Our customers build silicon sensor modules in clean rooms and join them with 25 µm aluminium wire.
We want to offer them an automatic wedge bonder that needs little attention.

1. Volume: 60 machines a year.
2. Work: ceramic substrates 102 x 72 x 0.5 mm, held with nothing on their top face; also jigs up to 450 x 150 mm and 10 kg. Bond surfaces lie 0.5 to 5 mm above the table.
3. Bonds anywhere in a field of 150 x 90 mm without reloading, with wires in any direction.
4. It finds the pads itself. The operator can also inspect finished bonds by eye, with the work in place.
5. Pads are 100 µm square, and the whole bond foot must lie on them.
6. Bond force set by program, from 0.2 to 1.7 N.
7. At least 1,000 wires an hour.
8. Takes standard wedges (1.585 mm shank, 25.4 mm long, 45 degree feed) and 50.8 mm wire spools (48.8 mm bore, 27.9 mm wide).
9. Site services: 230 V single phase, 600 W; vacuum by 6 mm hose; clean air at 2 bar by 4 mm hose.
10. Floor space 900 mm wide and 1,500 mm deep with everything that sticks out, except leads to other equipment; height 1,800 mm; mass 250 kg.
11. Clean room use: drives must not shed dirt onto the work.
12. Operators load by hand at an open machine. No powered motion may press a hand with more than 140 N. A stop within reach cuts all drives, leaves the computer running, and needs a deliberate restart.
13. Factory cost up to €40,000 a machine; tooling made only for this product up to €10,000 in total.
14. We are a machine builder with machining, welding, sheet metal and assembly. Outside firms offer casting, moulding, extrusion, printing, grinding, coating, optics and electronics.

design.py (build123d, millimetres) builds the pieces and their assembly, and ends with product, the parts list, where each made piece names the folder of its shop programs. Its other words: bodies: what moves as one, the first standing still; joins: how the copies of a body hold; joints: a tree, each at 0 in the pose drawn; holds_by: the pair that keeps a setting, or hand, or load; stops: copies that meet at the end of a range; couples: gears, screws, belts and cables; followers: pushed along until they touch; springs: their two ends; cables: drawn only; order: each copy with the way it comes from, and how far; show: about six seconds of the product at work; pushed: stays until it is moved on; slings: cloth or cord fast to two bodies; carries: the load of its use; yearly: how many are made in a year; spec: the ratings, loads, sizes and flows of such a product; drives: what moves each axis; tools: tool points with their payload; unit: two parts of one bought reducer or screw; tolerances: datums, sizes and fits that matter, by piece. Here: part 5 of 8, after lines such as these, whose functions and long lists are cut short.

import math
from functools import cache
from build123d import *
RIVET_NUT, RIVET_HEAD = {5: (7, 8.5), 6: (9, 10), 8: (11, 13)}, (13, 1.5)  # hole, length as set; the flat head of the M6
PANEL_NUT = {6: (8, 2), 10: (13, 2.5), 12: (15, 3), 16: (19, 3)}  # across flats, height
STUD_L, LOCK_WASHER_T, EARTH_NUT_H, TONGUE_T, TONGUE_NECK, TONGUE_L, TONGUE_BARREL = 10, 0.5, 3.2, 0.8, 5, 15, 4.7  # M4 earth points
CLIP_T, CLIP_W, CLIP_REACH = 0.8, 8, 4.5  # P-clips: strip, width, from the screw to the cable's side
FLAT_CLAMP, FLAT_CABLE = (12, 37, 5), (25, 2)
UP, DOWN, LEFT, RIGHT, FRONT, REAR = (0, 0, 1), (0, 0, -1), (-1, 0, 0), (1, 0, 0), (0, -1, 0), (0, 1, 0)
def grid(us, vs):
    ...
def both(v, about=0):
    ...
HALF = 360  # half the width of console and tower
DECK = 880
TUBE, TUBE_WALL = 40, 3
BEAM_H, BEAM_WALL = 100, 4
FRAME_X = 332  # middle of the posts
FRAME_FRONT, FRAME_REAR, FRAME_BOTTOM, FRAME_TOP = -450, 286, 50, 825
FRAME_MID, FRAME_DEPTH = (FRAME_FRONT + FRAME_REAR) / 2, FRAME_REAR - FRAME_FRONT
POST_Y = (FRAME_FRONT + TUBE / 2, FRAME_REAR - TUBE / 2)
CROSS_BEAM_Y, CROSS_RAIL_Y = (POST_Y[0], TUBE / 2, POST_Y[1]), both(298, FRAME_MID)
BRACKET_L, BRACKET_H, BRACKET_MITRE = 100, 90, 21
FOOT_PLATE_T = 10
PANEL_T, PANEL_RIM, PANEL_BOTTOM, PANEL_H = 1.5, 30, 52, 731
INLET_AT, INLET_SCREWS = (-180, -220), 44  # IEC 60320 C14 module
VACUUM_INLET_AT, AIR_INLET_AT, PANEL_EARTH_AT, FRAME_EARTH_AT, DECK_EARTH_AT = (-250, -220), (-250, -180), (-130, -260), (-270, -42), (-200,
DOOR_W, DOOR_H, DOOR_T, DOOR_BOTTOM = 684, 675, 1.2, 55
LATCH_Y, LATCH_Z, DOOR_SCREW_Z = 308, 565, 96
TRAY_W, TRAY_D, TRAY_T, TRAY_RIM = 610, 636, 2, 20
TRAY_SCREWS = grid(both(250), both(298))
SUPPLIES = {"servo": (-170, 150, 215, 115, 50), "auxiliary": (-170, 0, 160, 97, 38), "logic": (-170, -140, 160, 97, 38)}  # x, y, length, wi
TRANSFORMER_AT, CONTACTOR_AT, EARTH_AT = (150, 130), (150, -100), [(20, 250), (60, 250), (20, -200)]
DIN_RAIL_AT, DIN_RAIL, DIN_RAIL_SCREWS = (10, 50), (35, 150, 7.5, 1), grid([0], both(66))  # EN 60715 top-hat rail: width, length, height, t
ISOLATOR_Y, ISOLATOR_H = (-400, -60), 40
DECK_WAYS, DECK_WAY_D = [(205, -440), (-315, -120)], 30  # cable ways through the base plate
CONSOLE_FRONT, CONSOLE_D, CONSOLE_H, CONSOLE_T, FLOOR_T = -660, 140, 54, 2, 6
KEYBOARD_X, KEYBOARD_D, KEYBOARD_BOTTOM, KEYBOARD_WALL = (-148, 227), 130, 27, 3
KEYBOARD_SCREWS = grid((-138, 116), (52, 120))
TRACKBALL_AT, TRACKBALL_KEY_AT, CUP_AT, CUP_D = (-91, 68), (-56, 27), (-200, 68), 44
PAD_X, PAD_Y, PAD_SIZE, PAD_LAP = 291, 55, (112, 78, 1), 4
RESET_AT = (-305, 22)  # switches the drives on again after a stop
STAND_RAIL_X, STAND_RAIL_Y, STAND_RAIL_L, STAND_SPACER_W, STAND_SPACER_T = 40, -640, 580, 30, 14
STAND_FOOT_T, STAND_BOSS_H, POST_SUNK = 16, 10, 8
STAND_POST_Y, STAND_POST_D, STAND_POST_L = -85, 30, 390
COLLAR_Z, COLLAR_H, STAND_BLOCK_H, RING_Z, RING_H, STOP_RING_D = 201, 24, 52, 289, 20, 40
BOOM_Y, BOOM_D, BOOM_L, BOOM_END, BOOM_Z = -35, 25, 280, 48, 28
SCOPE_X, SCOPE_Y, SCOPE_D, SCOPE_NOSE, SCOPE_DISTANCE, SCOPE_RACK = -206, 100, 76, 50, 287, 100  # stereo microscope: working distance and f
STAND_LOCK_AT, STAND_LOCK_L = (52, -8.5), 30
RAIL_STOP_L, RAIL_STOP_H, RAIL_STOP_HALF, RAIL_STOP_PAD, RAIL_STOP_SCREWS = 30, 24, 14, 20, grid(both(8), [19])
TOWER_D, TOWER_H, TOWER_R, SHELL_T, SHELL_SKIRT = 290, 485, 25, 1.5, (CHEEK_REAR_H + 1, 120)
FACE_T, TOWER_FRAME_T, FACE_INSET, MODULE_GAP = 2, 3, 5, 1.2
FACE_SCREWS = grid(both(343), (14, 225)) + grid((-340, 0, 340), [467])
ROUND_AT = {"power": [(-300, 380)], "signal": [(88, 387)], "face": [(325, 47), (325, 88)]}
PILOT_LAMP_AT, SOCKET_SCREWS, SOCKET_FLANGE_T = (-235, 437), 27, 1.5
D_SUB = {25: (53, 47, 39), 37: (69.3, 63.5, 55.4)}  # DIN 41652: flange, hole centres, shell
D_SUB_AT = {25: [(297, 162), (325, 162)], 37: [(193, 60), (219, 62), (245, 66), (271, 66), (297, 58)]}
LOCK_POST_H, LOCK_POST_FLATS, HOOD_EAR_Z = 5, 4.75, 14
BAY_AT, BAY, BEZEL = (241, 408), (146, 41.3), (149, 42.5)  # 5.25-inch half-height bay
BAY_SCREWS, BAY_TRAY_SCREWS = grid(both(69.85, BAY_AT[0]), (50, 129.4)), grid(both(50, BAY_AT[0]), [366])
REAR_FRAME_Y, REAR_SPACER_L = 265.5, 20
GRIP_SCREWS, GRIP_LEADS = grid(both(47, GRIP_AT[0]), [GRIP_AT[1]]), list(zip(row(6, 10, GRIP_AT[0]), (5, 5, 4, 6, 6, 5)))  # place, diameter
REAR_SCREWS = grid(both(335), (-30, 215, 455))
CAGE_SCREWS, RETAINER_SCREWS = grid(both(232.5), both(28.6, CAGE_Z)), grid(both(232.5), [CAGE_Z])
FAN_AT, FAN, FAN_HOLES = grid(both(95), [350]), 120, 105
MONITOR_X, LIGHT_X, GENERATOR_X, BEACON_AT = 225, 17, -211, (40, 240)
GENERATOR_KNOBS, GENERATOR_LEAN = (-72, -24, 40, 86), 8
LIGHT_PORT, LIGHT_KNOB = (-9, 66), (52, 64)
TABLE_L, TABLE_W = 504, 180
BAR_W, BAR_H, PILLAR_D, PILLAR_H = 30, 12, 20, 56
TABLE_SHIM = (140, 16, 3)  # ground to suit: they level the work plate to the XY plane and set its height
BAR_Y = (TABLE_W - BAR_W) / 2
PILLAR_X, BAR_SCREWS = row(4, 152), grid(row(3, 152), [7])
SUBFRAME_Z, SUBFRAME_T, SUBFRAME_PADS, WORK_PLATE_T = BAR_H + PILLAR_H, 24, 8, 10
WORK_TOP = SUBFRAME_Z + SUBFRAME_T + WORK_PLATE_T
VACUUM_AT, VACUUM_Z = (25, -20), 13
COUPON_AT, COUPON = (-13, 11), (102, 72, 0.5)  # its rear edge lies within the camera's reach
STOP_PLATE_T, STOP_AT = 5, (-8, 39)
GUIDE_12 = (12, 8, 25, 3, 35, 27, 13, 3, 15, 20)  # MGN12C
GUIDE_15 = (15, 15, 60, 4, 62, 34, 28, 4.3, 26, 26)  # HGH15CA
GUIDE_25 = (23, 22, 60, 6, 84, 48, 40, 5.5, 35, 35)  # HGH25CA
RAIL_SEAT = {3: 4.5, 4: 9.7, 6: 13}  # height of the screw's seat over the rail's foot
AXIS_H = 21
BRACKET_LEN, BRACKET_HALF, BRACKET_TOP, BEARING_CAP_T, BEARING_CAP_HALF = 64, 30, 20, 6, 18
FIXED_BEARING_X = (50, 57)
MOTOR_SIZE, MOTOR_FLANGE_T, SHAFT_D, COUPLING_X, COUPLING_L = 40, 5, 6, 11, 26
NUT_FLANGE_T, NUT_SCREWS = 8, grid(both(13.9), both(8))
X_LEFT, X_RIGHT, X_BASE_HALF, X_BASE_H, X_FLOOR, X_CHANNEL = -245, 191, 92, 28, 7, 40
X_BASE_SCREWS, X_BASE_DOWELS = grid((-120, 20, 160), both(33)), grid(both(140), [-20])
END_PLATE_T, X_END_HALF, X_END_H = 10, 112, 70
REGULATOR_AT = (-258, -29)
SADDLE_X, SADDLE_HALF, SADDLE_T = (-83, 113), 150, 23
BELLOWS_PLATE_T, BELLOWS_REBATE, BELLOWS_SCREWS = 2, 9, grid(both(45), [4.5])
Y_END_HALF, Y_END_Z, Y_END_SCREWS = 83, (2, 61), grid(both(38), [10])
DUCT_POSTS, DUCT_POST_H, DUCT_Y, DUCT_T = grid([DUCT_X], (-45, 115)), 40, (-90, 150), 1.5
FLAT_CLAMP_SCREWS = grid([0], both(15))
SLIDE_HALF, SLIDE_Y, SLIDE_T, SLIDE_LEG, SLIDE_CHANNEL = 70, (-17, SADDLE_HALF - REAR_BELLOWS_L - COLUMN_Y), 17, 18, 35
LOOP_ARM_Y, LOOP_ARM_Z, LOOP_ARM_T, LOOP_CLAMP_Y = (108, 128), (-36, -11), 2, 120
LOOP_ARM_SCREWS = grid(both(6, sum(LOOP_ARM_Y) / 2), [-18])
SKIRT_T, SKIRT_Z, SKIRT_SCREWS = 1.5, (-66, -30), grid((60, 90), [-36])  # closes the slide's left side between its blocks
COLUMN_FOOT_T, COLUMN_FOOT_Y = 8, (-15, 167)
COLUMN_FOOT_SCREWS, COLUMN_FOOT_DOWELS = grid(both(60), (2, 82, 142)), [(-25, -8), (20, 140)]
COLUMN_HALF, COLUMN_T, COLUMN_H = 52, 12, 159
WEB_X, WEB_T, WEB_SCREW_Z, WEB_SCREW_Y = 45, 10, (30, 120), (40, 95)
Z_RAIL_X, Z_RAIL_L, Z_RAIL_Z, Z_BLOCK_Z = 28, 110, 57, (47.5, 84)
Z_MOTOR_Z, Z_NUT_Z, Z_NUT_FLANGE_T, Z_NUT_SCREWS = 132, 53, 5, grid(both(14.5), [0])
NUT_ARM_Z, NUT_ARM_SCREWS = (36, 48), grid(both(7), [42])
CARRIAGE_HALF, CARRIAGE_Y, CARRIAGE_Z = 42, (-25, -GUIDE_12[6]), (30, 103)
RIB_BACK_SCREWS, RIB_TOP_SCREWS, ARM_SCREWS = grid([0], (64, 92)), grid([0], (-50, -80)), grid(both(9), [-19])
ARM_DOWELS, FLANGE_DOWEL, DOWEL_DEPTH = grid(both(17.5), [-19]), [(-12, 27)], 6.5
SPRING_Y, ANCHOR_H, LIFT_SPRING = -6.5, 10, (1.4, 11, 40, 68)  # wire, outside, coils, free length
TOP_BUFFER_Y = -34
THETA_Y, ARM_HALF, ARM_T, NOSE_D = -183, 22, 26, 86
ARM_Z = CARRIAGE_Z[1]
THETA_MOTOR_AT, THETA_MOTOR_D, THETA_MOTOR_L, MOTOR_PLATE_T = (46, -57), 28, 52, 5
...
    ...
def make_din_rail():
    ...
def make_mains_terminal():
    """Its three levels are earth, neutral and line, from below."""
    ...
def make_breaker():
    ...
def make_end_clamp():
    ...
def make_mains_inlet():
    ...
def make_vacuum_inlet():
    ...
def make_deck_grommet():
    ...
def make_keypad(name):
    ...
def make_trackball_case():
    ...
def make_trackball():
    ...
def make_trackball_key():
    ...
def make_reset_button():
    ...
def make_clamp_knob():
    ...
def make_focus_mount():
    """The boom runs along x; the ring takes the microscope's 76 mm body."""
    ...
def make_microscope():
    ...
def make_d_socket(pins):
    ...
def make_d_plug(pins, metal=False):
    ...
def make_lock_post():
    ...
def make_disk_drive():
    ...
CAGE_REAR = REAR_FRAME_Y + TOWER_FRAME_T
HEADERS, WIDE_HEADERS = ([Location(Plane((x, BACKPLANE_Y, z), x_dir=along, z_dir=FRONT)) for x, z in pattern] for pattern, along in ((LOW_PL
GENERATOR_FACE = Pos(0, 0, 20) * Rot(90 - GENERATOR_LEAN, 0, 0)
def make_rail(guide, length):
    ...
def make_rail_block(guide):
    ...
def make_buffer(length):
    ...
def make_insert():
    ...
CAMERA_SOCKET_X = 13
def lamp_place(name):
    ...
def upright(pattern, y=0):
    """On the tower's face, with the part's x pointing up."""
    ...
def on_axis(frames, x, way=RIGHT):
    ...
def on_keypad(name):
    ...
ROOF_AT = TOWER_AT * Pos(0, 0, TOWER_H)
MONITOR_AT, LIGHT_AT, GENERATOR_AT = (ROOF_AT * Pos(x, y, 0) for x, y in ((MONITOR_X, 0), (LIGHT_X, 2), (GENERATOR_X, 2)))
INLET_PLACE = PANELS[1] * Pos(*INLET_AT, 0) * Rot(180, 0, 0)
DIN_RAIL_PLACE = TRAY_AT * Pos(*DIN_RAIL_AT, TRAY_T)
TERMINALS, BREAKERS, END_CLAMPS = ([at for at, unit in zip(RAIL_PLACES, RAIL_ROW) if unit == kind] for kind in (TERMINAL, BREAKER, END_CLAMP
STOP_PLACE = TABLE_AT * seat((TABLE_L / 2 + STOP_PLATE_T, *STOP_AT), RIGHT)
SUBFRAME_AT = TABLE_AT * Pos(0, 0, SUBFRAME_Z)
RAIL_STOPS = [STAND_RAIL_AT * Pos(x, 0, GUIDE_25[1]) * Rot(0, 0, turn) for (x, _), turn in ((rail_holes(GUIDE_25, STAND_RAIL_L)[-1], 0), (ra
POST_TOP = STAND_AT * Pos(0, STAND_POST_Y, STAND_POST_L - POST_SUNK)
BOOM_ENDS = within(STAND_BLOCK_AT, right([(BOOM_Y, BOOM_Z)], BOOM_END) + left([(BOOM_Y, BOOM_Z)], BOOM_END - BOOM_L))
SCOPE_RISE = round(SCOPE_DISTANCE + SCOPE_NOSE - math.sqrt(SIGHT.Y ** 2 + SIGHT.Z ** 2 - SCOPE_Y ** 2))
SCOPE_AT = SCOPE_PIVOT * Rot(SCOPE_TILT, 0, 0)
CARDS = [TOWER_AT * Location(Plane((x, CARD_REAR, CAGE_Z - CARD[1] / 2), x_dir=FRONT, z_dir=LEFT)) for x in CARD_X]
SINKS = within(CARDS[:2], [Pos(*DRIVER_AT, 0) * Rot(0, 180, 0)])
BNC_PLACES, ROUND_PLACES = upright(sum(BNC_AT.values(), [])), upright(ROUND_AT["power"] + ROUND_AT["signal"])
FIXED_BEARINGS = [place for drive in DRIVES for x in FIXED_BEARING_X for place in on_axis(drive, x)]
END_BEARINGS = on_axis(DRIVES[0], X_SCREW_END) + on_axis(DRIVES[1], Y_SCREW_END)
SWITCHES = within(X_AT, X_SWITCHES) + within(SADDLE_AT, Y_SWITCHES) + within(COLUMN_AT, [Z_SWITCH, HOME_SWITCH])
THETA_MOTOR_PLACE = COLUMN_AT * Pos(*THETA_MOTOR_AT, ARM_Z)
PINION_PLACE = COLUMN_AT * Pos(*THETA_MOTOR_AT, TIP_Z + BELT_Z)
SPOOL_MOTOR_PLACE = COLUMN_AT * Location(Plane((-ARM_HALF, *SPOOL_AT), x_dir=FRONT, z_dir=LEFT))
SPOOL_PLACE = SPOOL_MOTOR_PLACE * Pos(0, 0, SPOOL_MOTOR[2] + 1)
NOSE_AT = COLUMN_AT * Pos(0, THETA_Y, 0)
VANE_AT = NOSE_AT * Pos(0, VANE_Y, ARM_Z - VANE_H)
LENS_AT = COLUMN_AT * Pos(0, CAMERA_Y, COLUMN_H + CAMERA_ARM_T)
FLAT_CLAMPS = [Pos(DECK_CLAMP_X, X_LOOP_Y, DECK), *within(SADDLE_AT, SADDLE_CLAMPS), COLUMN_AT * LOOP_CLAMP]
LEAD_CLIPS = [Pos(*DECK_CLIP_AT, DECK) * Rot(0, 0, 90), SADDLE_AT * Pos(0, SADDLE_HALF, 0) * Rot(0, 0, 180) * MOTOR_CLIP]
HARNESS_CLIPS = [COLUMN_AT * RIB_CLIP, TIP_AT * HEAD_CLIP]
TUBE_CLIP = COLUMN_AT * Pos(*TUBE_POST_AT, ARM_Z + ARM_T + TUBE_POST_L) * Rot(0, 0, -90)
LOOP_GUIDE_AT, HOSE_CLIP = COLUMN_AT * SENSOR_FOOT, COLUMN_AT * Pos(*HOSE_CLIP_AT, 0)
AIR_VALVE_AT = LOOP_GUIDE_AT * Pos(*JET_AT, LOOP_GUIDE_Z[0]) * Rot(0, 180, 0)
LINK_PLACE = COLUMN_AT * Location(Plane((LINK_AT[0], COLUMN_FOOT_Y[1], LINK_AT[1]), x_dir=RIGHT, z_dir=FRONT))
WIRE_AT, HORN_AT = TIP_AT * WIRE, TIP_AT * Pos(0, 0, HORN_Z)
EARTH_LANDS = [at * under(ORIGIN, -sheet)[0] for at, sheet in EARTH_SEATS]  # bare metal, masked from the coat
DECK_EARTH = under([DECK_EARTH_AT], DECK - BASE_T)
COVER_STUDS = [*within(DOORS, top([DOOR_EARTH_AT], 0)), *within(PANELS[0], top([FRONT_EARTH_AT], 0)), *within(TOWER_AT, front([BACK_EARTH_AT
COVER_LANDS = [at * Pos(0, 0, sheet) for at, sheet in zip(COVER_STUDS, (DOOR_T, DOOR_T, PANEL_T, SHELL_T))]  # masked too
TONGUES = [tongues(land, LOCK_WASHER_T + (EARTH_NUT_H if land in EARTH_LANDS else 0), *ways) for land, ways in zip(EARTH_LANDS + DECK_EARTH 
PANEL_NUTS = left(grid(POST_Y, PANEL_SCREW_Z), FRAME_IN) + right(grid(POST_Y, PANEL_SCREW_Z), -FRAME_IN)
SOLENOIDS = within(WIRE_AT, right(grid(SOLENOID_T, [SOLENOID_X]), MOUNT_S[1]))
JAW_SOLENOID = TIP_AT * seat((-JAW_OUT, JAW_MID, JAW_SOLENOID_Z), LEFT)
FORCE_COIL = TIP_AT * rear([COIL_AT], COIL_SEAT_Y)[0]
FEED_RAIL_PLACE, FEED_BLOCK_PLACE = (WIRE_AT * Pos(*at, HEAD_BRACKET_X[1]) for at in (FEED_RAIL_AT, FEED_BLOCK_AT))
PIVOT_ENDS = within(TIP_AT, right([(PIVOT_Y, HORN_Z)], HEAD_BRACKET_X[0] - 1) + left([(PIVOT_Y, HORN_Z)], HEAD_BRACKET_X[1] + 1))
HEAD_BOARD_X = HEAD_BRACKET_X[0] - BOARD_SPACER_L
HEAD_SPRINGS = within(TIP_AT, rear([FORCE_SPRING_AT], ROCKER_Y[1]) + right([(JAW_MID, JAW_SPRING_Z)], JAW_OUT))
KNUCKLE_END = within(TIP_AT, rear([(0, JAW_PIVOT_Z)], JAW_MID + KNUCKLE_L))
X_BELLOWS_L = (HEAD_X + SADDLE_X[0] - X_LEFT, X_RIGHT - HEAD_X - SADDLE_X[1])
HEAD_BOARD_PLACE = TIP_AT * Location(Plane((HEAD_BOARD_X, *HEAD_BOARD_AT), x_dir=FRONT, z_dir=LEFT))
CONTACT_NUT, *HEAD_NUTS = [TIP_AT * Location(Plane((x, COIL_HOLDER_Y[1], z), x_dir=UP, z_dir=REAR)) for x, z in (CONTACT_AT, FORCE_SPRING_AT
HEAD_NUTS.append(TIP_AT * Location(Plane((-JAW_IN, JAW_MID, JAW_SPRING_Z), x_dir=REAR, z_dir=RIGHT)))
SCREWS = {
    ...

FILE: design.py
    "Y block screw": ("ISO4762 M4x35", within(within(COLUMN_AT, Y_BLOCKS), top(block_holes(GUIDE_15), GUIDE_15[6] + SLIDE_LEG + SLIDE_T - 5))),
    "Y plate screw": ("ISO4762 M5x12", within(SADDLE_AT, front(Y_END_SCREWS, 6 - SADDLE_HALF - END_PLATE_T) + rear(Y_END_SCREWS, SADDLE_HALF + END_PLATE_T - 6))),
    "Duct screw": ("ISO7380 M4x8", within(SADDLE_AT, top(DUCT_POSTS, SADDLE_T + DUCT_POST_H + DUCT_T))),
    "Loop arm screw": ("ISO7380 M3x8", within(COLUMN_AT, right(LOOP_ARM_SCREWS, SLIDE_HALF + LOOP_ARM_T))),
    "Flat clamp screw": ("ISO10642 M3x10", within(FLAT_CLAMPS, top(FLAT_CLAMP_SCREWS, FLAT_CLAMP[2]))),
    "Clip screw": ("ISO7380 M3x6", raised(LEAD_CLIPS + HARNESS_CLIPS + [TUBE_CLIP, HOSE_CLIP], 2 * CLIP_T)),
    "Column foot screw": ("ISO4762 M5x16", within(COLUMN_AT, top(COLUMN_FOOT_SCREWS, 0))),
    "Web screw": ("ISO4762 M4x14", within(COLUMN_AT, front(grid(both(WEB_X), WEB_SCREW_Z), 5))),
    "Column screw": ("ISO10642 M5x16", within(COLUMN_AT, under(column_base_screws(), -COLUMN_FOOT_T))),
    "Z rail screw": ("ISO4762 M3x10", within(within(COLUMN_AT, Z_RAILS), top(rail_holes(GUIDE_12, Z_RAIL_L), RAIL_SEAT[3]))),
    "Z block screw": ("ISO4762 M3x10", within(within(COLUMN_AT, Z_BLOCKS), top(block_holes(GUIDE_12), -CARRIAGE_Y[0] - 5))),
    "Z nut screw": ("ISO4762 M3x12", within(COLUMN_AT, top([(x, COLUMN_T + AXIS_H) for x, _ in Z_NUT_SCREWS], Z_NUT_Z))),
    "Nut arm screw": ("ISO4762 M4x14", within(COLUMN_AT, front(NUT_ARM_SCREWS, CARRIAGE_Y[0] + 5))),
    "Rib back screw": ("ISO4762 M4x14", within(COLUMN_AT, rear(RIB_BACK_SCREWS, CARRIAGE_Y[1] - 5))),
    "Rib top screw": ("ISO4762 M4x25", within(COLUMN_AT, top(RIB_TOP_SCREWS, ARM_Z + ARM_T - 8))),
    "Housing screw": ("ISO4762 M5x25", within(COLUMN_AT, top(ARM_SCREWS, ARM_Z + ARM_T - 9))),
    "Camera arm screw": ("ISO4762 M5x20", within(COLUMN_AT, top(CAMERA_ARM_SCREWS, COLUMN_H + CAMERA_ARM_T - 5.2))),
    "Lens screw": ("ISO4026 M4x5", within(COLUMN_AT, left([(CAMERA_Y, LENS_SCREW_Z)], -CAMERA_ARM_HALF))),
    "Lamp post screw": ("ISO4762 M3x16", within(COLUMN_AT, under([(0, PORT_POST_Y - 8)], COLUMN_H + 5))),
    "Cover screw": ("ISO7380 M3x6", within(COLUMN_AT, left(COVER_SCREWS, -COVER_HALF) + right(COVER_SCREWS, COVER_HALF) + left(SKIRT_SCREWS, -SLIDE_HALF - SKIRT_T))),
    "Link plate screw": ("ISO7380 M3x12", within(COLUMN_AT, rear(LINK_PLATE_SCREWS, COLUMN_FOOT_Y[1] + LINK_PLATE_T))),
    "Link socket screw": ("ISO7380 M3x8", within(COLUMN_AT, front(grid(both(D_SUB[25][1] / 2, LINK_AT[0]), [LINK_AT[1]]), COLUMN_FOOT_Y[1] - 2))),
    "Cap ring screw": ("ISO4762 M3x10", within(TIP_AT, top(CAP_RING_SCREWS, STACK_TOP + CAP_RING_T))),
    "Drum screw": ("ISO4762 M3x30", within(TIP_AT, under(DRUM_SCREWS, DRUM_Z + 4))),
    "Centring screw": ("ISO4026 M3x10", within(TIP_AT, centring_seats(PILOT_R + CENTRING_SCREW_L, CENTRING_Z))),
    "Motor plate screw": ("ISO4762 M4x12", within(COLUMN_AT, under(MOTOR_PLATE_SCREWS, ARM_Z - MOTOR_PLATE_T))),
    "Theta motor screw": ("ISO4762 M3x8", within(THETA_MOTOR_PLACE, under(THETA_MOTOR_SCREWS, -MOTOR_PLATE_T))),
    "Pinion screw": ("ISO4026 M3x4", within(PINION_PLACE, right([(0, -4.5)], 6))),
    "Spool screw": ("ISO10642 M5x16", raised(SPOOL_PLACE, SPOOL_SEAT_Z + SPOOL_W + SPOOL_CAP_T)),
    "Spool hub screw": ("ISO4026 M3x5", within(SPOOL_PLACE, rear([(0, SPOOL_HUB[1] / 2)], SPOOL_HUB[0] / 2))),
    "Spool motor screw": ("ISO4762 M3x8", within(SPOOL_MOTOR_PLACE, top(SPOOL_MOTOR_SCREWS, SPOOL_MOTOR[2]))),
    "Sensor screw": ("ISO4762 M3x10", within(COLUMN_AT * SENSOR_FOOT, top(SENSOR_SCREWS, SENSOR_FOOT_T))),
    "Loop guide screw": ("ISO4762 M3x35", within(LOOP_GUIDE_AT, top(LOOP_SCREWS, LOOP_GUIDE_Z[1] + LOOP_COVER_T))),
    "Flange screw": ("ISO4762 M3x16", within(TIP_AT, under(FLANGE_SCREWS, FLANGE_Z))),
    "Head bracket screw": ("ISO4762 M3x12", within(TIP_AT, top(HEAD_BRACKET_SCREWS, DRUM_Z - 4))),
    "Horn screw": ("ISO4762 M2x6", within(HORN_AT, front(NODE_SCREWS, NODE_Y - NODE_FLANGE_T / 2))),
    "Transducer bolt": ("ISO4762 M4x20", within(HORN_AT, rear(ORIGIN, HORN_Y[1] + PIEZO_L + BACK_MASS_L))),
    "Wedge screw": ("ISO4026 M1.6x2.5", within(HORN_AT, front(ORIGIN, -WEDGE_D / 2 - 2.5))),
    "Coil holder screw": ("ISO4762 M2x10", within(TIP_AT, top(COIL_HOLDER_SCREWS, DRUM_Z - 3.5))),
    "Force coil screw": ("ISO4762 M2x8", within(TIP_AT, rear([COIL_AT], ROCKER_Y[1]))),
    "Force magnet screw": ("ISO10642 M3x8", within(TIP_AT, front([COIL_AT], COIL_HOLDER_Y[0]))),
    "Force spring screw": ("ISO4762 M2x30", raised(HEAD_SPRINGS[0], FORCE_SPRING[4])),
    "Rocker stop screw": ("ISO4762 M2x25", within(TIP_AT, rear([ROCKER_STOP_AT], ROCKER_STOP_Y))),
    "Jaw spring screw": ("ISO4762 M2x20", raised(HEAD_SPRINGS[1], JAW_SPRING[4])),
    "Mount screw": ("ISO4762 M2x12", within(WIRE_AT, under(MOUNT_SCREWS, HEAD_BRACKET_X[0] + 2))),
    "Feed rail screw": ("ISO4762 M2x12", within(FEED_RAIL_PLACE, under(FEED_RAIL_SCREWS, HEAD_BRACKET_X[0] + 1 - HEAD_BRACKET_X[1]))),
    "Feed block screw": ("ISO4762 M2x6", within(FEED_BLOCK_PLACE, top(FEED_BLOCK_SCREWS, FEED_BLOCK[2] + WING_T))),
    "Tail screw": ("ISO4026 M2x6", within(WIRE_AT, right([TAIL_SCREW_AT], MOUNT_S[0] + 6))),
    "Carrier screw": ("ISO4762 M2x10", within(WIRE_AT, left(grid(SOLENOID_T, [SOLENOID_X]), CARRIER_S))),
    "Yoke screw": ("ISO4762 M2x6", within(WIRE_AT, right(grid(SOLENOID_T, [SOLENOID_X]), YOKE_S[1]))),
    "Jaw screw": ("ISO4762 M2x14", within(TIP_AT, left(JAW_SCREWS, CARRIER_X))),
    "Anvil screw": ("ISO4026 M1.6x3", within(TIP_AT, left([ANVIL_AT], -JAW_GAP / 2 - ANVIL_L))),
    "Jaw plunger screw": ("ISO4762 M1.6x5", within(TIP_AT, right([(JAW_MID, JAW_SOLENOID_Z)], JAW_OUT))),
    "Board screw": ("ISO4762 M2.5x6", within(TIP_AT, left(HEAD_BOARD_SCREWS, HEAD_BOARD_X - HEAD_BOARD[2]))),
}

PLACES = {
    **{name: places for name, (_, places) in SCREWS.items()},
    # cabinet
    "Post": [Pos(side * FRAME_X, y, FRAME_BOTTOM) * Rot(0, 0, 90 - 90 * side) for side, y in grid((1, -1), POST_Y)],
    "Side beam": top(grid(both(FRAME_X), [FRAME_MID]), FRAME_TOP - BEAM_H / 2),
    "Cross beam": top(grid([0], CROSS_RAIL_Y), FRAME_BOTTOM + TUBE / 2) + top(grid([0], CROSS_BEAM_Y), FRAME_TOP - TUBE / 2),
    "Side rail": top(grid(both(FRAME_X), [FRAME_MID]), FRAME_BOTTOM + TUBE / 2),
    "Console bracket": top(grid(both(FRAME_X), [FRAME_FRONT - BRACKET_L / 2]), FRAME_TOP),
    "Beam cap": [Pos(x, FRAME_REAR, FRAME_TOP - BEAM_H / 2) * Rot(-90, 0, 0) for x in both(FRAME_X)],
    "Foot plate": top(grid(both(FRAME_X), POST_Y), FRAME_BOTTOM - FOOT_PLATE_T),
    "Door keeper": within(DOORS, top(door_holes(LATCH_Z) + door_holes(DOOR_SCREW_Z), DOOR_T)),
    "Levelling foot": top(grid(both(FRAME_X), POST_Y), 0),
    "Foot nut": under(grid(both(FRAME_X), POST_Y), FRAME_BOTTOM - FOOT_PLATE_T),
    "Side door": DOORS,
    "Door latch": [at * Rot(0, 180, 90) for at in within(DOORS, top(door_holes(LATCH_Z), 0))],
    "Tube nut": within(TRAY_AT, top(TRAY_SCREWS, 0)),
    "Post nut": PANEL_NUTS,
    "Isolator nut": top(grid(both(FRAME_X), ISOLATOR_Y), FRAME_TOP),
    "Front panel": PANELS[:1],
    "Rear panel": PANELS[1:],
    "Mains inlet": [INLET_PLACE],
    "Inlet nut": within(PANELS[1], top(grid(both(INLET_SCREWS / 2, INLET_AT[0]), [INLET_AT[1]]), PANEL_T)),
    "Vacuum inlet": within(PANELS[1], under([VACUUM_INLET_AT], 0)),
    "Vacuum inlet nut": within(PANELS[1], top([VACUUM_INLET_AT, AIR_INLET_AT], PANEL_T)),  # the second holds the air inlet
    "Air inlet": within(PANELS[1], under([AIR_INLET_AT], 0)),
    "Floor tray": [TRAY_AT],
    "Servo supply": within(TRAY_AT, top([SUPPLIES["servo"][:2]], TRAY_T)),
    "Auxiliary supply": within(TRAY_AT, top([SUPPLIES["auxiliary"][:2]], TRAY_T)),
    "Logic supply": within(TRAY_AT, top([SUPPLIES["logic"][:2]], TRAY_T)),
    "Transformer": within(TRAY_AT, top([TRANSFORMER_AT], TRAY_T)),
    "Contactor": within(TRAY_AT, top([CONTACTOR_AT], TRAY_T)),
    "DIN rail": [DIN_RAIL_PLACE],
    "Mains terminal": TERMINALS,
    "Breaker": BREAKERS,
    "End clamp": END_CLAMPS,
    "Earth lock washer": EARTH_LANDS + DECK_EARTH + COVER_LANDS,
    "Earth nut": raised(EARTH_LANDS, LOCK_WASHER_T) + within(DIN_RAIL_PLACE, top(DIN_RAIL_SCREWS, DIN_RAIL[3])),
    "Cover earth stud": COVER_STUDS,
    "Ring tongue": sum(TONGUES, []),
    "Tongue nut": raised([stack[-1] for stack in TONGUES[:5] + TONGUES[6:]], TONGUE_T),

    "Isolator": top(grid(both(FRAME_X), ISOLATOR_Y), FRAME_TOP),
    "Base plate": [Pos(0, 0, DECK)],
    "Deck grommet": top(DECK_WAYS, DECK),
    # console
    "Right cheek": [Location(Plane((HALF, 0, FRAME_TOP + CONSOLE_H), x_dir=FRONT, z_dir=LEFT))],
    "Left cheek": [Location(Plane((-HALF, 0, FRAME_TOP + CONSOLE_H), x_dir=REAR, z_dir=RIGHT))],
    "Console": [CONSOLE_AT],
    "Console floor": [CONSOLE_AT],
    "Keyboard housing": [CONSOLE_AT],
    "Keyboard insert": within(CONSOLE_AT, under(KEYBOARD_SCREWS, FLOOR_T)),
    "Function keypad": [on_keypad("function")],
    "Number keypad": [on_keypad("number")],
    "Trackball case": within(CONSOLE_AT, top([TRACKBALL_AT], FLOOR_T)),
    "Trackball": within(CONSOLE_AT, top([TRACKBALL_AT], FLOOR_T)),
    "Trackball key": within(CONSOLE_AT, top([TRACKBALL_KEY_AT], CONSOLE_H)),
    "Key nut": within(CONSOLE_AT, under([TRACKBALL_KEY_AT], CONSOLE_H - KEYBOARD_WALL)),
    "Reset button": within(CONSOLE_AT, front([RESET_AT], 0)),
    "Spool cup": within(CONSOLE_AT, top([CUP_AT], CONSOLE_H)),
    "Wrist pad": within(CONSOLE_AT, top(grid(both(PAD_X), [PAD_Y]), CONSOLE_H - CONSOLE_T)),
    "Pad plate": within(CONSOLE_AT, top(grid(both(PAD_X), [PAD_Y]), CONSOLE_H - CONSOLE_T)),
    # microscope stand
    "Rail spacer": [STAND_RAIL_AT],
    "Stand rail": [STAND_RAIL_AT],
    "Stand carriage": [STAND_AT * Pos(0, 0, GUIDE_25[6]) * Rot(180, 0, 0)],
    "Rail stop": RAIL_STOPS,
    "Rail stop pad": within(RAIL_STOPS, left([(0, 8)], -RAIL_STOP_L / 2)),
    "Stand foot": [STAND_AT],
    "Stand lock screw": within(STAND_AT, under([STAND_LOCK_AT], GUIDE_25[6] - GUIDE_25[1] - STAND_LOCK_L)),
    "Stand post": [STAND_AT * Pos(0, STAND_POST_Y, -POST_SUNK)],
    "Stand collar": [STAND_AT * Pos(0, STAND_POST_Y, COLLAR_Z)],
    "Stop ring": [STAND_AT * Pos(0, STAND_POST_Y, RING_Z)],
    "Stand block": [STAND_BLOCK_AT],
    "Clamp knob": within(STAND_BLOCK_AT, right([(0, 40)], STAND_POST_D / 2 + 18)) + within(SCOPE_AT, front(ORIGIN, -BOOM_D / 2 - 18)),
    "Boom": within(STAND_BLOCK_AT, right([(BOOM_Y, BOOM_Z)], BOOM_END - BOOM_L)),
    "Focus mount": [SCOPE_AT],
    "Microscope": [SCOPE_AT * Pos(0, SCOPE_Y, SCOPE_RISE)],
    "End cap": [POST_TOP] + BOOM_ENDS,
    # tower
    "Tower shell": [TOWER_AT],
    "Tower front frame": [TOWER_AT],
    "Tower rear frame": [TOWER_AT],
    "Tower face": [TOWER_AT],
    "Name plate": [TOWER_AT],
    "Face nut": within(TOWER_AT, rear(FACE_SCREWS, FACE_T + TOWER_FRAME_T)),
    "Cage nut": within(TOWER_AT, front(CAGE_SCREWS, REAR_FRAME_Y)),
    "Rear frame nut": within(TOWER_AT, front(RETAINER_SCREWS + REAR_SCREWS + GRIP_SCREWS, REAR_FRAME_Y)),
    "Power module panel": [TOWER_AT],
    "Blank module panel": [TOWER_AT],
    "Video module panel": [TOWER_AT],
    "Signal module panel": [TOWER_AT],
    "Drive module panel": [TOWER_AT],
    "Drive tray": [TOWER_AT],
    "Drive tray nut": within(TOWER_AT, rear(BAY_TRAY_SCREWS, FACE_T + TOWER_FRAME_T + 2)),
    "Disk drive": [TOWER_AT * Pos(BAY_AT[0], 0, BAY_AT[1])],
    "Small D socket": upright(D_SUB_AT[25]),
    "Large D socket": upright(D_SUB_AT[37]),
    "Lock post": within(TOWER_AT, front(d_sub_screws(25) + d_sub_screws(37), -1)),
    "D socket nut": within(TOWER_AT, rear(d_sub_screws(25) + d_sub_screws(37) + socket_screws(), FACE_T)),
    "Host plug": upright(D_SUB_AT[25][:1]),
    "Axis plug": upright(D_SUB_AT[37][:3]),
    "Jack screw": within(TOWER_AT, front(d_sub_screws(25)[:2] + d_sub_screws(37)[:6], -HOOD_EAR_Z)),
    "BNC socket": BNC_PLACES,
    "BNC nut": within(BNC_PLACES, under(ORIGIN, -FACE_T)),
    "Video plug": BNC_PLACES[-1:],
    "Round socket": ROUND_PLACES,
    "Round socket nut": within(ROUND_PLACES, under(ORIGIN, -FACE_T)) + within(CONSOLE_AT, rear([RESET_AT], CONSOLE_T)),  # the last holds the reset button
    "Flanged socket": upright(ROUND_AT["face"]),
    "Lamp plug": ROUND_PLACES[:1],
    "Ultrasound plug": ROUND_PLACES[1:2],
    "Pilot lamp": upright([PILOT_LAMP_AT]),
    "Pilot lamp nut": within(TOWER_AT, rear([PILOT_LAMP_AT], FACE_T)),
    "Card cage": [TOWER_AT],
    "Backplane board": [TOWER_AT],
    "Backplane plug": within(TOWER_AT, HEADERS),
    "Wide backplane plug": within(TOWER_AT, WIDE_HEADERS),
    "Servo card": CARDS[:2],
    "Z servo card": CARDS[2:3],
    "Theta servo card": CARDS[3:4],
    "Solenoid card": CARDS[4:5],
    "Card plug": CARDS[:5],
    "Heat sink": SINKS,
    "Motion card": CARDS[5:6],
    "Vision card": CARDS[6:7],
    "Processor card": CARDS[7:],
    "Card retainer": [TOWER_AT * Pos(0, CAGE_REAR + 2.5, 0)],
    "Fan": [TOWER_AT * Location(Plane((x, REAR_FRAME_Y, z), x_dir=RIGHT, z_dir=FRONT)) for x, z in FAN_AT],
    "Back spacer": within(TOWER_AT, rear(REAR_SCREWS, CAGE_REAR)),
    "Tower back": [TOWER_AT],
    "Cord grip": [TOWER_AT],
    "Monitor": [MONITOR_AT],
    "Picture tube": [MONITOR_AT],
    "Light source": [LIGHT_AT],
    "Light knob": within(LIGHT_AT, front([LIGHT_KNOB], 1.5)),
    "Light switch": within(LIGHT_AT, front([(-61, 65)], 1.5)),
    "Guide ferrule": within(LIGHT_AT, front([LIGHT_PORT], -16.5)),
    "Generator": [GENERATOR_AT],
    "Generator knob": within(GENERATOR_AT * GENERATOR_FACE, top(grid(GENERATOR_KNOBS, [18]), 0)),
    "Generator switch": within(GENERATOR_AT * GENERATOR_FACE, top([(-103, 19)], 0)),
    "Beacon": within(ROOF_AT, top([BEACON_AT], 0)),
    "Beacon lens": within(ROOF_AT, top([BEACON_AT], 0)),
    "Beacon nut": within(ROOF_AT, under([BEACON_AT], -SHELL_T)),
    # work table
    "Table bar": within(TABLE_AT, top(grid([0], both(BAR_Y)), 0)),
    "Table shim": within(TABLE_AT, top(bar_screws(), -TABLE_SHIM[2])),
    "Table pillar": within(TABLE_AT, top(grid(PILLAR_X, both(BAR_Y)), BAR_H)),
    "Subframe": [SUBFRAME_AT],
    "Vacuum seal": within(SUBFRAME_AT, top([VACUUM_AT], SUBFRAME_T - 0.6)),
    "Hose fitting": within(SUBFRAME_AT, front([(VACUUM_AT[0], VACUUM_Z)], -TABLE_W / 2)),
    "Work plate": [SUBFRAME_AT * Pos(0, 0, SUBFRAME_T)],
    "Coupon": within(TABLE_AT, top([COUPON_AT], WORK_TOP)),
    "Stop plate": [TABLE_AT * Pos(TABLE_L / 2, 0, 0)],
    "Stop legend": [STOP_PLACE],
    "Stop button": [STOP_PLACE],
    "Stop mushroom": [STOP_PLACE],
    "Stop contacts": within(TABLE_AT, left([STOP_AT], TABLE_L / 2)),
    # screw drives of X, Y and Z
    "Drive bracket": DRIVES,
    "Bracket dowel": raised(bracket_dowels(DRIVES) + within(COLUMN_AT, top(CAMERA_ARM_DOWELS, COLUMN_H)), -5),  # the last two place the camera arm
    "Bearing cap": within(DRIVES, [Pos(BRACKET_LEN, 0, 0)]),
    "Fixed bearing outer": FIXED_BEARINGS,
    "Fixed bearing inner": FIXED_BEARINGS,
    "Lock nut": on_axis(DRIVES, FIXED_BEARING_X[0], LEFT),
    "Coupling": within(DRIVES, [Pos(COUPLING_X, 0, 0)]),
    "Table motor": DRIVES[:2],
    "Table motor rotor": DRIVES[:2],
    "Z motor": DRIVES[2:],
    "Z motor rotor": DRIVES[2:],
    "X ball screw": DRIVES[:1],
    "X ball nut": NUTS[:1],
    "Y ball screw": DRIVES[1:2],
    "Y ball nut": NUTS[1:],
    "Z ball screw": DRIVES[2:],
    "Z ball nut": [DRIVES[2] * Pos(Z_MOTOR_Z - Z_NUT_Z, 0, 0)],
    "Nut bracket": within(NUTS, [Pos(NUT_FLANGE_T, 0, 0)]),
    "End bearing outer": END_BEARINGS,
    "End bearing inner": END_BEARINGS,
    "Limit switch": SWITCHES,
    # X axis
    "X base": [X_AT],
    "X base dowel": within(X_AT, under(X_BASE_DOWELS, X_FLOOR)),
    "X rail": within(X_AT, X_RAILS),
    "X block": within(SADDLE_AT, X_BLOCKS),
    "X bearing plate": [X_AT * Pos(X_RIGHT, 0, 0)],
    "X motor plate": [X_AT * Pos(X_LEFT, 0, 0) * Rot(0, 0, 180)],
    "Right buffer": within(X_AT, left(X_BUFFERS, X_RIGHT)),
    "Left buffer": within(X_AT, right(X_BUFFERS, X_LEFT)),
    "Left bellows": [X_AT * Pos(X_LEFT, 0, 0)],
    "Right bellows": [X_AT * Pos(X_RIGHT - X_BELLOWS_L[1], 0, 0)],
    "Regulator": within(X_AT, top([REGULATOR_AT], X_END_H)),
    "Regulator knob": within(X_AT, top([REGULATOR_AT], X_END_H + 44)),
    "Saddle": [SADDLE_AT],
    "Bellows plate": within(SADDLE_AT, [Pos(SADDLE_X[0], 0, 0), Pos(SADDLE_X[1] - BELLOWS_PLATE_T, 0, 0)]),
    # Y axis
    "Y rail": within(SADDLE_AT, Y_RAILS),
    "Y block": within(COLUMN_AT, Y_BLOCKS),
    "Y bearing plate": [SADDLE_AT * Pos(0, -SADDLE_HALF, 0)],
    "Y motor plate": [SADDLE_AT * Pos(0, SADDLE_HALF, 0) * Rot(0, 0, 180)],
    "Front buffer": within(SADDLE_AT, rear(Y_BUFFERS, -SADDLE_HALF)),
    "Rear buffer": within(SADDLE_AT, front(Y_BUFFERS, SADDLE_HALF)),
    "Front bellows": [SADDLE_AT * Pos(0, -SADDLE_HALF, 0) * Rot(0, 0, 90)],
    "Rear bellows": [SADDLE_AT * Pos(0, SADDLE_HALF, 0) * Rot(0, 0, -90)],
    "Duct post": within(SADDLE_AT, top(DUCT_POSTS, SADDLE_T)),
    "Duct cover": [SADDLE_AT],
    "Y slide": [COLUMN_AT],
    "Slide skirt": [COLUMN_AT],
    "Loop arm": [COLUMN_AT],
    "Flat cable clamp": FLAT_CLAMPS,
    "Lead clip": LEAD_CLIPS,
    # column and Z axis
    "Column foot": [COLUMN_AT],
    "Column dowel": within(COLUMN_AT, under(COLUMN_FOOT_DOWELS, 0)),
    "Column face": [COLUMN_AT],
    "Column web": within(COLUMN_AT, top(grid(both(WEB_X), [0]), 0)),
    "Z rail": within(COLUMN_AT, Z_RAILS),
    "Z block": within(COLUMN_AT, Z_BLOCKS),
    "Lower buffer": within(COLUMN_AT, top([(0, SPRING_Y)], 0)),
    "Upper buffer": within(COLUMN_AT, under([(0, TOP_BUFFER_Y)], COLUMN_H)),
    "Nut arm": [COLUMN_AT],
    "Z carriage": [COLUMN_AT],
    "Z rib": [COLUMN_AT],
    "Spring anchor": within(COLUMN_AT, top([(0, SPRING_Y)], NUT_ARM_Z[1]) + under([(0, SPRING_Y)], COLUMN_H)),
    "Lift spring": within(COLUMN_AT, top([(0, SPRING_Y)], NUT_ARM_Z[1] + ANCHOR_H)),
    "Theta housing": [COLUMN_AT],
    "Housing dowel": within(COLUMN_AT, under(ARM_DOWELS, ARM_Z + 5)),
    "Camera arm": [COLUMN_AT],
    "Lens tube": [LENS_AT],
    "Focus ring": [LENS_AT],
    "Lamp post": [COLUMN_AT * Pos(0, PORT_POST_Y, COLUMN_H + CAMERA_ARM_T)],
    "Camera": [LENS_AT * Pos(0, 0, LENS_TOP)],
    "Camera plug": [LENS_AT * Pos(CAMERA_SOCKET_X, 0, LENS_TOP + CAMERA[2])],
    "Head cover": [COLUMN_AT],
    "Head cover side": within(COLUMN_AT, [Pos(-COVER_HALF, 0, 0), Pos(COVER_HALF - COVER_T, 0, 0)]),
    "Link plate": [COLUMN_AT],
    "Link socket": [LINK_PLACE],
    "Link plug": [LINK_PLACE],
    # theta axis
    "Theta bearing outer": [TIP_AT * Pos(0, 0, z) for z in THETA_BEARING_Z],
    "Theta bearing inner": [TIP_AT * Pos(0, 0, z) for z in THETA_BEARING_Z],
    "Outer spacer": [TIP_AT * Pos(0, 0, THETA_BEARING_Z[0] + THETA_BEARING[2])],
    "Inner spacer": [TIP_AT * Pos(0, 0, THETA_BEARING_Z[0] + THETA_BEARING[2])],
    "Theta sleeve": [TIP_AT],
    "Sleeve nut": [TIP_AT * Pos(0, 0, STACK_TOP)],
    "Stop pin": within(TIP_AT, rear([(0, STOP_PIN_Z)], -STOP_PIN_R)),
    "Stop vane": [VANE_AT],
    "Vane screw": within(VANE_AT, under(ORIGIN, 0)),
    "Vane dowel": within(COLUMN_AT, under(VANE_DOWELS, ARM_Z + 5)),
    "Harness clip": HARNESS_CLIPS,
    "Cap ring": [TIP_AT * Pos(0, 0, STACK_TOP)],
    "Theta pulley": [TIP_AT * Pos(0, 0, PULLEY_Z)],
    "Drum": [TIP_AT * Pos(0, 0, DRUM_Z)],
    "Motor plate": [THETA_MOTOR_PLACE],
    "Theta motor": [THETA_MOTOR_PLACE],
    "Theta rotor": [THETA_MOTOR_PLACE],
    "Theta motor plug": raised(THETA_MOTOR_PLACE, THETA_MOTOR_L),
    "Theta pinion": [PINION_PLACE],
    "Theta belt": [TIP_AT * Pos(0, 0, BELT_Z)],
    "Spool motor": [SPOOL_MOTOR_PLACE],
    "Spool motor shaft": [SPOOL_MOTOR_PLACE],
    "Spool holder": [SPOOL_PLACE],
    "Spool cap": raised(SPOOL_PLACE, SPOOL_SEAT_Z + SPOOL_W),
    "Wire spool": raised(SPOOL_PLACE, SPOOL_SEAT_Z),
    "Slack sensor": [COLUMN_AT * SENSOR_FOOT],
    "Loop guide": [LOOP_GUIDE_AT],
    "Loop cover": [LOOP_GUIDE_AT],
    "Air valve": [AIR_VALVE_AT],
    "Hose clip": [HOSE_CLIP],
    "Tube post": within(COLUMN_AT, top([TUBE_POST_AT], ARM_Z + ARM_T)),
    "Tube clip": [TUBE_CLIP],
    "Left lamp arm": [NOSE_AT],
    "Right lamp arm": [NOSE_AT],
    "Focusing lens": [NOSE_AT * lamp_place(name) for name in LAMPS],
    # bond head
    "Head flange": [TIP_AT],
    "Flange dowel": within(TIP_AT, top(FLANGE_DOWEL, DRUM_Z - 5) + top(HEAD_BRACKET_DOWELS + COIL_HOLDER_DOWELS, FLANGE_Z - 5)),
    "Tube eye": [TIP_AT * TUBE_EYE_AT],
    "Head bracket": [TIP_AT],
    "Pivot bearing outer": PIVOT_ENDS,
    "Pivot bearing inner": PIVOT_ENDS,
    "Pivot spring": raised(PIVOT_ENDS[0], -PIVOT_SPRING[4]),
    "Pivot screw": within(TIP_AT, left([(PIVOT_Y, HORN_Z)], ROCKER_HUB_X - PIVOT_BOSS[1] - PIVOT_SCREW_L)),
    "Rocker": [TIP_AT],
    "Horn dowel": within(HORN_AT, rear(NODE_DOWELS, NODE_Y - NODE_FLANGE_T / 2)),
    "Horn": [HORN_AT],
    "Piezo stack": within(HORN_AT, rear(ORIGIN, HORN_Y[1])),
    "Bolt sleeve": within(HORN_AT, rear(ORIGIN, HORN_Y[1])),
    "Back mass": within(HORN_AT, rear(ORIGIN, HORN_Y[1] + PIEZO_L)),
    "Wedge": [TIP_AT],
    "Coil holder": [TIP_AT],
    "Force magnet": [FORCE_COIL],
    "Force coil": [FORCE_COIL],
    "Touchdown contact": within(TIP_AT, front([CONTACT_AT], ROCKER_ARM_Y - 25)),
    "Contact nut": [CONTACT_NUT],
    "Force spring": HEAD_SPRINGS[:1],
    "Jaw spring": HEAD_SPRINGS[1:],
    "Spring screw nut": HEAD_NUTS,
    "Solenoid mount": [WIRE_AT],
    "Feed rail": [FEED_RAIL_PLACE],
    "Feed block": [FEED_BLOCK_PLACE],
    "Feed solenoid": SOLENOIDS,
    "Feed plunger": SOLENOIDS,
    "Clamp carrier": [WIRE_AT],
    "Yoke": [WIRE_AT],
    "Fixed jaw": [TIP_AT],
    "Moving jaw": [TIP_AT],
    "Jaw pivot": raised(KNUCKLE_END, KNUCKLE_SPRING[4]),
    "Knuckle spring": KNUCKLE_END,
    "Jaw solenoid": [JAW_SOLENOID],
    "Jaw plunger": [JAW_SOLENOID],
    "Board spacer": within(TIP_AT, left(HEAD_BOARD_SCREWS, HEAD_BRACKET_X[0])),
    "Head board": [HEAD_BOARD_PLACE],
}

if __name__ == "__main__":
    assembly = Compound(children=[
        *[at * make_post() for at in PLACES["Post"]],  # Post
        *[at * make_side_beam() for at in PLACES["Side beam"]],  # Side beam
        *[at * make_cross_beam() for at in PLACES["Cross beam"]],  # Cross beam
        *[at * make_side_rail() for at in PLACES["Side rail"]],  # Side rail
        *[at * make_console_bracket() for at in PLACES["Console bracket"]],  # Console bracket
        *[at * make_beam_cap() for at in PLACES["Beam cap"]],  # Beam cap
        *[at * make_foot_plate() for at in PLACES["Foot plate"]],  # Foot plate
        *[at * make_door_keeper() for at in PLACES["Door keeper"]],  # Door keeper
        *[at * make_levelling_foot() for at in PLACES["Levelling foot"]],  # Levelling foot
        *[at * make_nut(12, 18, 10.8) for at in PLACES["Foot nut"]],  # Foot nut
        *[at * make_side_door() for at in PLACES["Side door"]],  # Side door
        *[at * make_door_latch() for at in PLACES["Door latch"]],  # Door latch
        *[at * make_screw(SCREWS["Door screw"][0]) for at in PLACES["Door screw"]],  # Door screw
        *[at * make_rivet_nut(5) for at in PLACES["Tube nut"]],  # Tube nut
        *[at * make_rivet_nut(6, RIVET_HEAD) for at in PLACES["Post nut"]],  # Post nut
        *[at * make_rivet_nut(8) for at in PLACES["Isolator nut"]],  # Isolator nut
        *[at * make_front_panel() for at in PLACES["Front panel"]],  # Front panel
        *[at * make_rear_panel() for at in PLACES["Rear panel"]],  # Rear panel
        *[at * make_screw(SCREWS["Panel screw"][0]) for at in PLACES["Panel screw"]],  # Panel screw
        *[at * make_mains_inlet() for at in PLACES["Mains inlet"]],  # Mains inlet
        *[at * make_screw(SCREWS["Inlet screw"][0]) for at in PLACES["Inlet screw"]],  # Inlet screw
        *[at * make_clinch_nut(3) for at in PLACES["Inlet nut"]],  # Inlet nut
        *[at * make_vacuum_inlet() for at in PLACES["Vacuum inlet"]],  # Vacuum inlet
        *[at * make_nut(12, *PANEL_NUT[12]) for at in PLACES["Vacuum inlet nut"]],  # Vacuum inlet nut
        *[at * make_vacuum_inlet() for at in PLACES["Air inlet"]],  # Air inlet
        *[at * make_floor_tray() for at in PLACES["Floor tray"]],  # Floor tray
        *[at * make_screw(SCREWS["Tray screw"][0]) for at in PLACES["Tray screw"]],  # Tray screw
        *[at * make_supply("servo") for at in PLACES["Servo supply"]],  # Servo supply
        *[at * make_supply("auxiliary") for at in PLACES["Auxiliary supply"]],  # Auxiliary supply
        *[at * make_supply("logic") for at in PLACES["Logic supply"]],  # Logic supply
        *[at * make_transformer() for at in PLACES["Transformer"]],  # Transformer
        *[at * make_contactor() for at in PLACES["Contactor"]],  # Contactor
        *[at * make_din_rail() for at in PLACES["DIN rail"]],  # DIN rail
        *[at * make_mains_terminal() for at in PLACES["Mains terminal"]],  # Mains terminal
        *[at * make_breaker() for at in PLACES["Breaker"]],  # Breaker
        *[at * make_end_clamp() for at in PLACES["End clamp"]],  # End clamp
        *[at * make_screw(SCREWS["Supply screw"][0]) for at in PLACES["Supply screw"]],  # Supply screw
        *[at * make_screw(SCREWS["Transformer bolt"][0]) for at in PLACES["Transformer bolt"]],  # Transformer bolt
        *[at * make_screw(SCREWS["Earth stud"][0]) for at in PLACES["Earth stud"]],  # Earth stud
        *[at * make_ring(4.3, 8, LOCK_WASHER_T) for at in PLACES["Earth lock washer"]],  # Earth lock washer
        *[at * make_nut(4, 7, EARTH_NUT_H) for at in PLACES["Earth nut"]],  # Earth nut
        *[at * make_clinch_stud() for at in PLACES["Cover earth stud"]],  # Cover earth stud
        *[at * make_ring_tongue() for at in PLACES["Ring tongue"]],  # Ring tongue
        *[at * make_nut(4, 7, EARTH_NUT_H) for at in PLACES["Tongue nut"]],  # Tongue nut
        *[at * make_isolator() for at in PLACES["Isolator"]],  # Isolator
        *[at * make_base_plate() for at in PLACES["Base plate"]],  # Base plate
        *[at * make_screw(SCREWS["Deck earth screw"][0]) for at in PLACES["Deck earth screw"]],  # Deck earth screw
        *[at * make_deck_grommet() for at in PLACES["Deck grommet"]],  # Deck grommet
        *[at * make_screw(SCREWS["Isolator screw"][0]) for at in PLACES["Isolator screw"]],  # Isolator screw
        *[at * make_right_cheek() for at in PLACES["Right cheek"]],  # Right cheek
        *[at * make_left_cheek() for at in PLACES["Left cheek"]],  # Left cheek

        *[at * make_console() for at in PLACES["Console"]],  # Console
        *[at * make_console_floor() for at in PLACES["Console floor"]],  # Console floor
        *[at * make_keyboard_housing() for at in PLACES["Keyboard housing"]],  # Keyboard housing
        *[at * make_insert() for at in PLACES["Keyboard insert"]],  # Keyboard insert
        *[at * make_screw(SCREWS["Keyboard screw"][0]) for at in PLACES["Keyboard screw"]],  # Keyboard screw
        *[at * make_keypad("function") for at in PLACES["Function keypad"]],  # Function keypad
        *[at * make_keypad("number") for at in PLACES["Number keypad"]],  # Number keypad
        *[at * make_screw(SCREWS["Keypad screw"][0]) for at in PLACES["Keypad screw"]],  # Keypad screw
        *[at * make_trackball_case() for at in PLACES["Trackball case"]],  # Trackball case
        *[at * make_trackball() for at in PLACES["Trackball"]],  # Trackball
        *[at * make_trackball_key() for at in PLACES["Trackball key"]],  # Trackball key
        *[at * make_nut(12, *PANEL_NUT[12]) for at in PLACES["Key nut"]],  # Key nut
        *[at * make_reset_button() for at in PLACES["Reset button"]],  # Reset button
        *[at * make_spool_cup() for at in PLACES["Spool cup"]],  # Spool cup
        *[at * make_wrist_pad() for at in PLACES["Wrist pad"]],  # Wrist pad
        *[at * make_pad_plate() for at in PLACES["Pad plate"]],  # Pad plate
        *[at * make_rail_spacer() for at in PLACES["Rail spacer"]],  # Rail spacer
        *[at * make_rail(GUIDE_25, STAND_RAIL_L) for at in PLACES["Stand rail"]],  # Stand rail
        *[at * make_rail_block(GUIDE_25) for at in PLACES["Stand carriage"]],  # Stand carriage
        *[at * make_screw(SCREWS["Stand rail screw"][0]) for at in PLACES["Stand rail screw"]],  # Stand rail screw
        *[at * make_rail_stop() for at in PLACES["Rail stop"]],  # Rail stop
        *[at * make_screw(SCREWS["Rail stop screw"][0]) for at in PLACES["Rail stop screw"]],  # Rail stop screw
        *[at * make_screw(SCREWS["Button screw"][0]) for at in PLACES["Button screw"]],  # Button screw
        *[at * make_buffer(RAIL_STOP_PAD) for at in PLACES["Rail stop pad"]],  # Rail stop pad
        *[at * make_stand_foot() for at in PLACES["Stand foot"]],  # Stand foot
        *[at * make_screw(SCREWS["Stand foot screw"][0]) for at in PLACES["Stand foot screw"]],  # Stand foot screw
        *[at * make_stepped((5, -STAND_LOCK_L, 0), (16, 0, 5)) for at in PLACES["Stand lock screw"]],  # Stand lock screw
        *[at * make_stand_post() for at in PLACES["Stand post"]],  # Stand post
        *[at * make_screw(SCREWS["Stand post screw"][0]) for at in PLACES["Stand post screw"]],  # Stand post screw
        *[at * make_stand_collar() for at in PLACES["Stand collar"]],  # Stand collar
        *[at * make_screw(SCREWS["Collar screw"][0]) for at in PLACES["Collar screw"]],  # Collar screw
        *[at * make_stop_ring() for at in PLACES["Stop ring"]],  # Stop ring
        *[at * make_screw(SCREWS["Stop ring screw"][0]) for at in PLACES["Stop ring screw"]],  # Stop ring screw
        *[at * make_stand_block() for at in PLACES["Stand block"]],  # Stand block
        *[at * make_clamp_knob() for at in PLACES["Clamp knob"]],  # Clamp knob
        *[at * make_boom() for at in PLACES["Boom"]],  # Boom
        *[at * make_focus_mount() for at in PLACES["Focus mount"]],  # Focus mount
        *[at * make_microscope() for at in PLACES["Microscope"]],  # Microscope
        *[at * make_screw(SCREWS["Boom screw"][0]) for at in PLACES["Boom screw"]],  # Boom screw
        *[at * make_end_cap() for at in PLACES["End cap"]],  # End cap
        *[at * make_screw(SCREWS["End cap screw"][0]) for at in PLACES["End cap screw"]],  # End cap screw
        *[at * make_tower_shell() for at in PLACES["Tower shell"]],  # Tower shell
        *[at * make_tower_front_frame() for at in PLACES["Tower front frame"]],  # Tower front frame
        *[at * make_tower_rear_frame() for at in PLACES["Tower rear frame"]],  # Tower rear frame
        *[at * make_tower_face() for at in PLACES["Tower face"]],  # Tower face
        *[at * make_name_plate() for at in PLACES["Name plate"]],  # Name plate
        *[at * make_clinch_nut(6) for at in PLACES["Face nut"]],  # Face nut
        *[at * make_clinch_nut(5) for at in PLACES["Cage nut"]],  # Cage nut
        *[at * make_clinch_nut(4) for at in PLACES["Rear frame nut"]],  # Rear frame nut
        *[at * make_screw(SCREWS["Face screw"][0]) for at in PLACES["Face screw"]],  # Face screw
        *[at * make_power_module_panel() for at in PLACES["Power module panel"]],  # Power module panel
        *[at * make_blank_module_panel() for at in PLACES["Blank module panel"]],  # Blank module panel
        *[at * make_video_module_panel() for at in PLACES["Video module panel"]],  # Video module panel
        *[at * make_signal_module_panel() for at in PLACES["Signal module panel"]],  # Signal module panel
        *[at * make_drive_module_panel() for at in PLACES["Drive module panel"]],  # Drive module panel
        *[at * make_screw(SCREWS["Module screw"][0]) for at in PLACES["Module screw"]],  # Module screw
        *[at * make_drive_tray() for at in PLACES["Drive tray"]],  # Drive tray
        *[at * make_screw(SCREWS["Drive tray screw"][0]) for at in PLACES["Drive tray screw"]],  # Drive tray screw
        *[at * make_clinch_nut(5) for at in PLACES["Drive tray nut"]],  # Drive tray nut
        *[at * make_disk_drive() for at in PLACES["Disk drive"]],  # Disk drive
        *[at * make_screw(SCREWS["Disk drive screw"][0]) for at in PLACES["Disk drive screw"]],  # Disk drive screw
        *[at * make_d_socket(25) for at in PLACES["Small D socket"]],  # Small D socket
        *[at * make_d_socket(37) for at in PLACES["Large D socket"]],  # Large D socket
        *[at * make_lock_post() for at in PLACES["Lock post"]],  # Lock post
        *[at * make_nut(3, LOCK_POST_FLATS, 2) for at in PLACES["D socket nut"]],  # D socket nut
        *[at * make_d_plug(25) for at in PLACES["Host plug"]],  # Host plug
        *[at * make_d_plug(37, True) for at in PLACES["Axis plug"]],  # Axis plug
        *[at * make_stepped((3, -12, 0), (6, 0, 12)) for at in PLACES["Jack screw"]],  # Jack screw
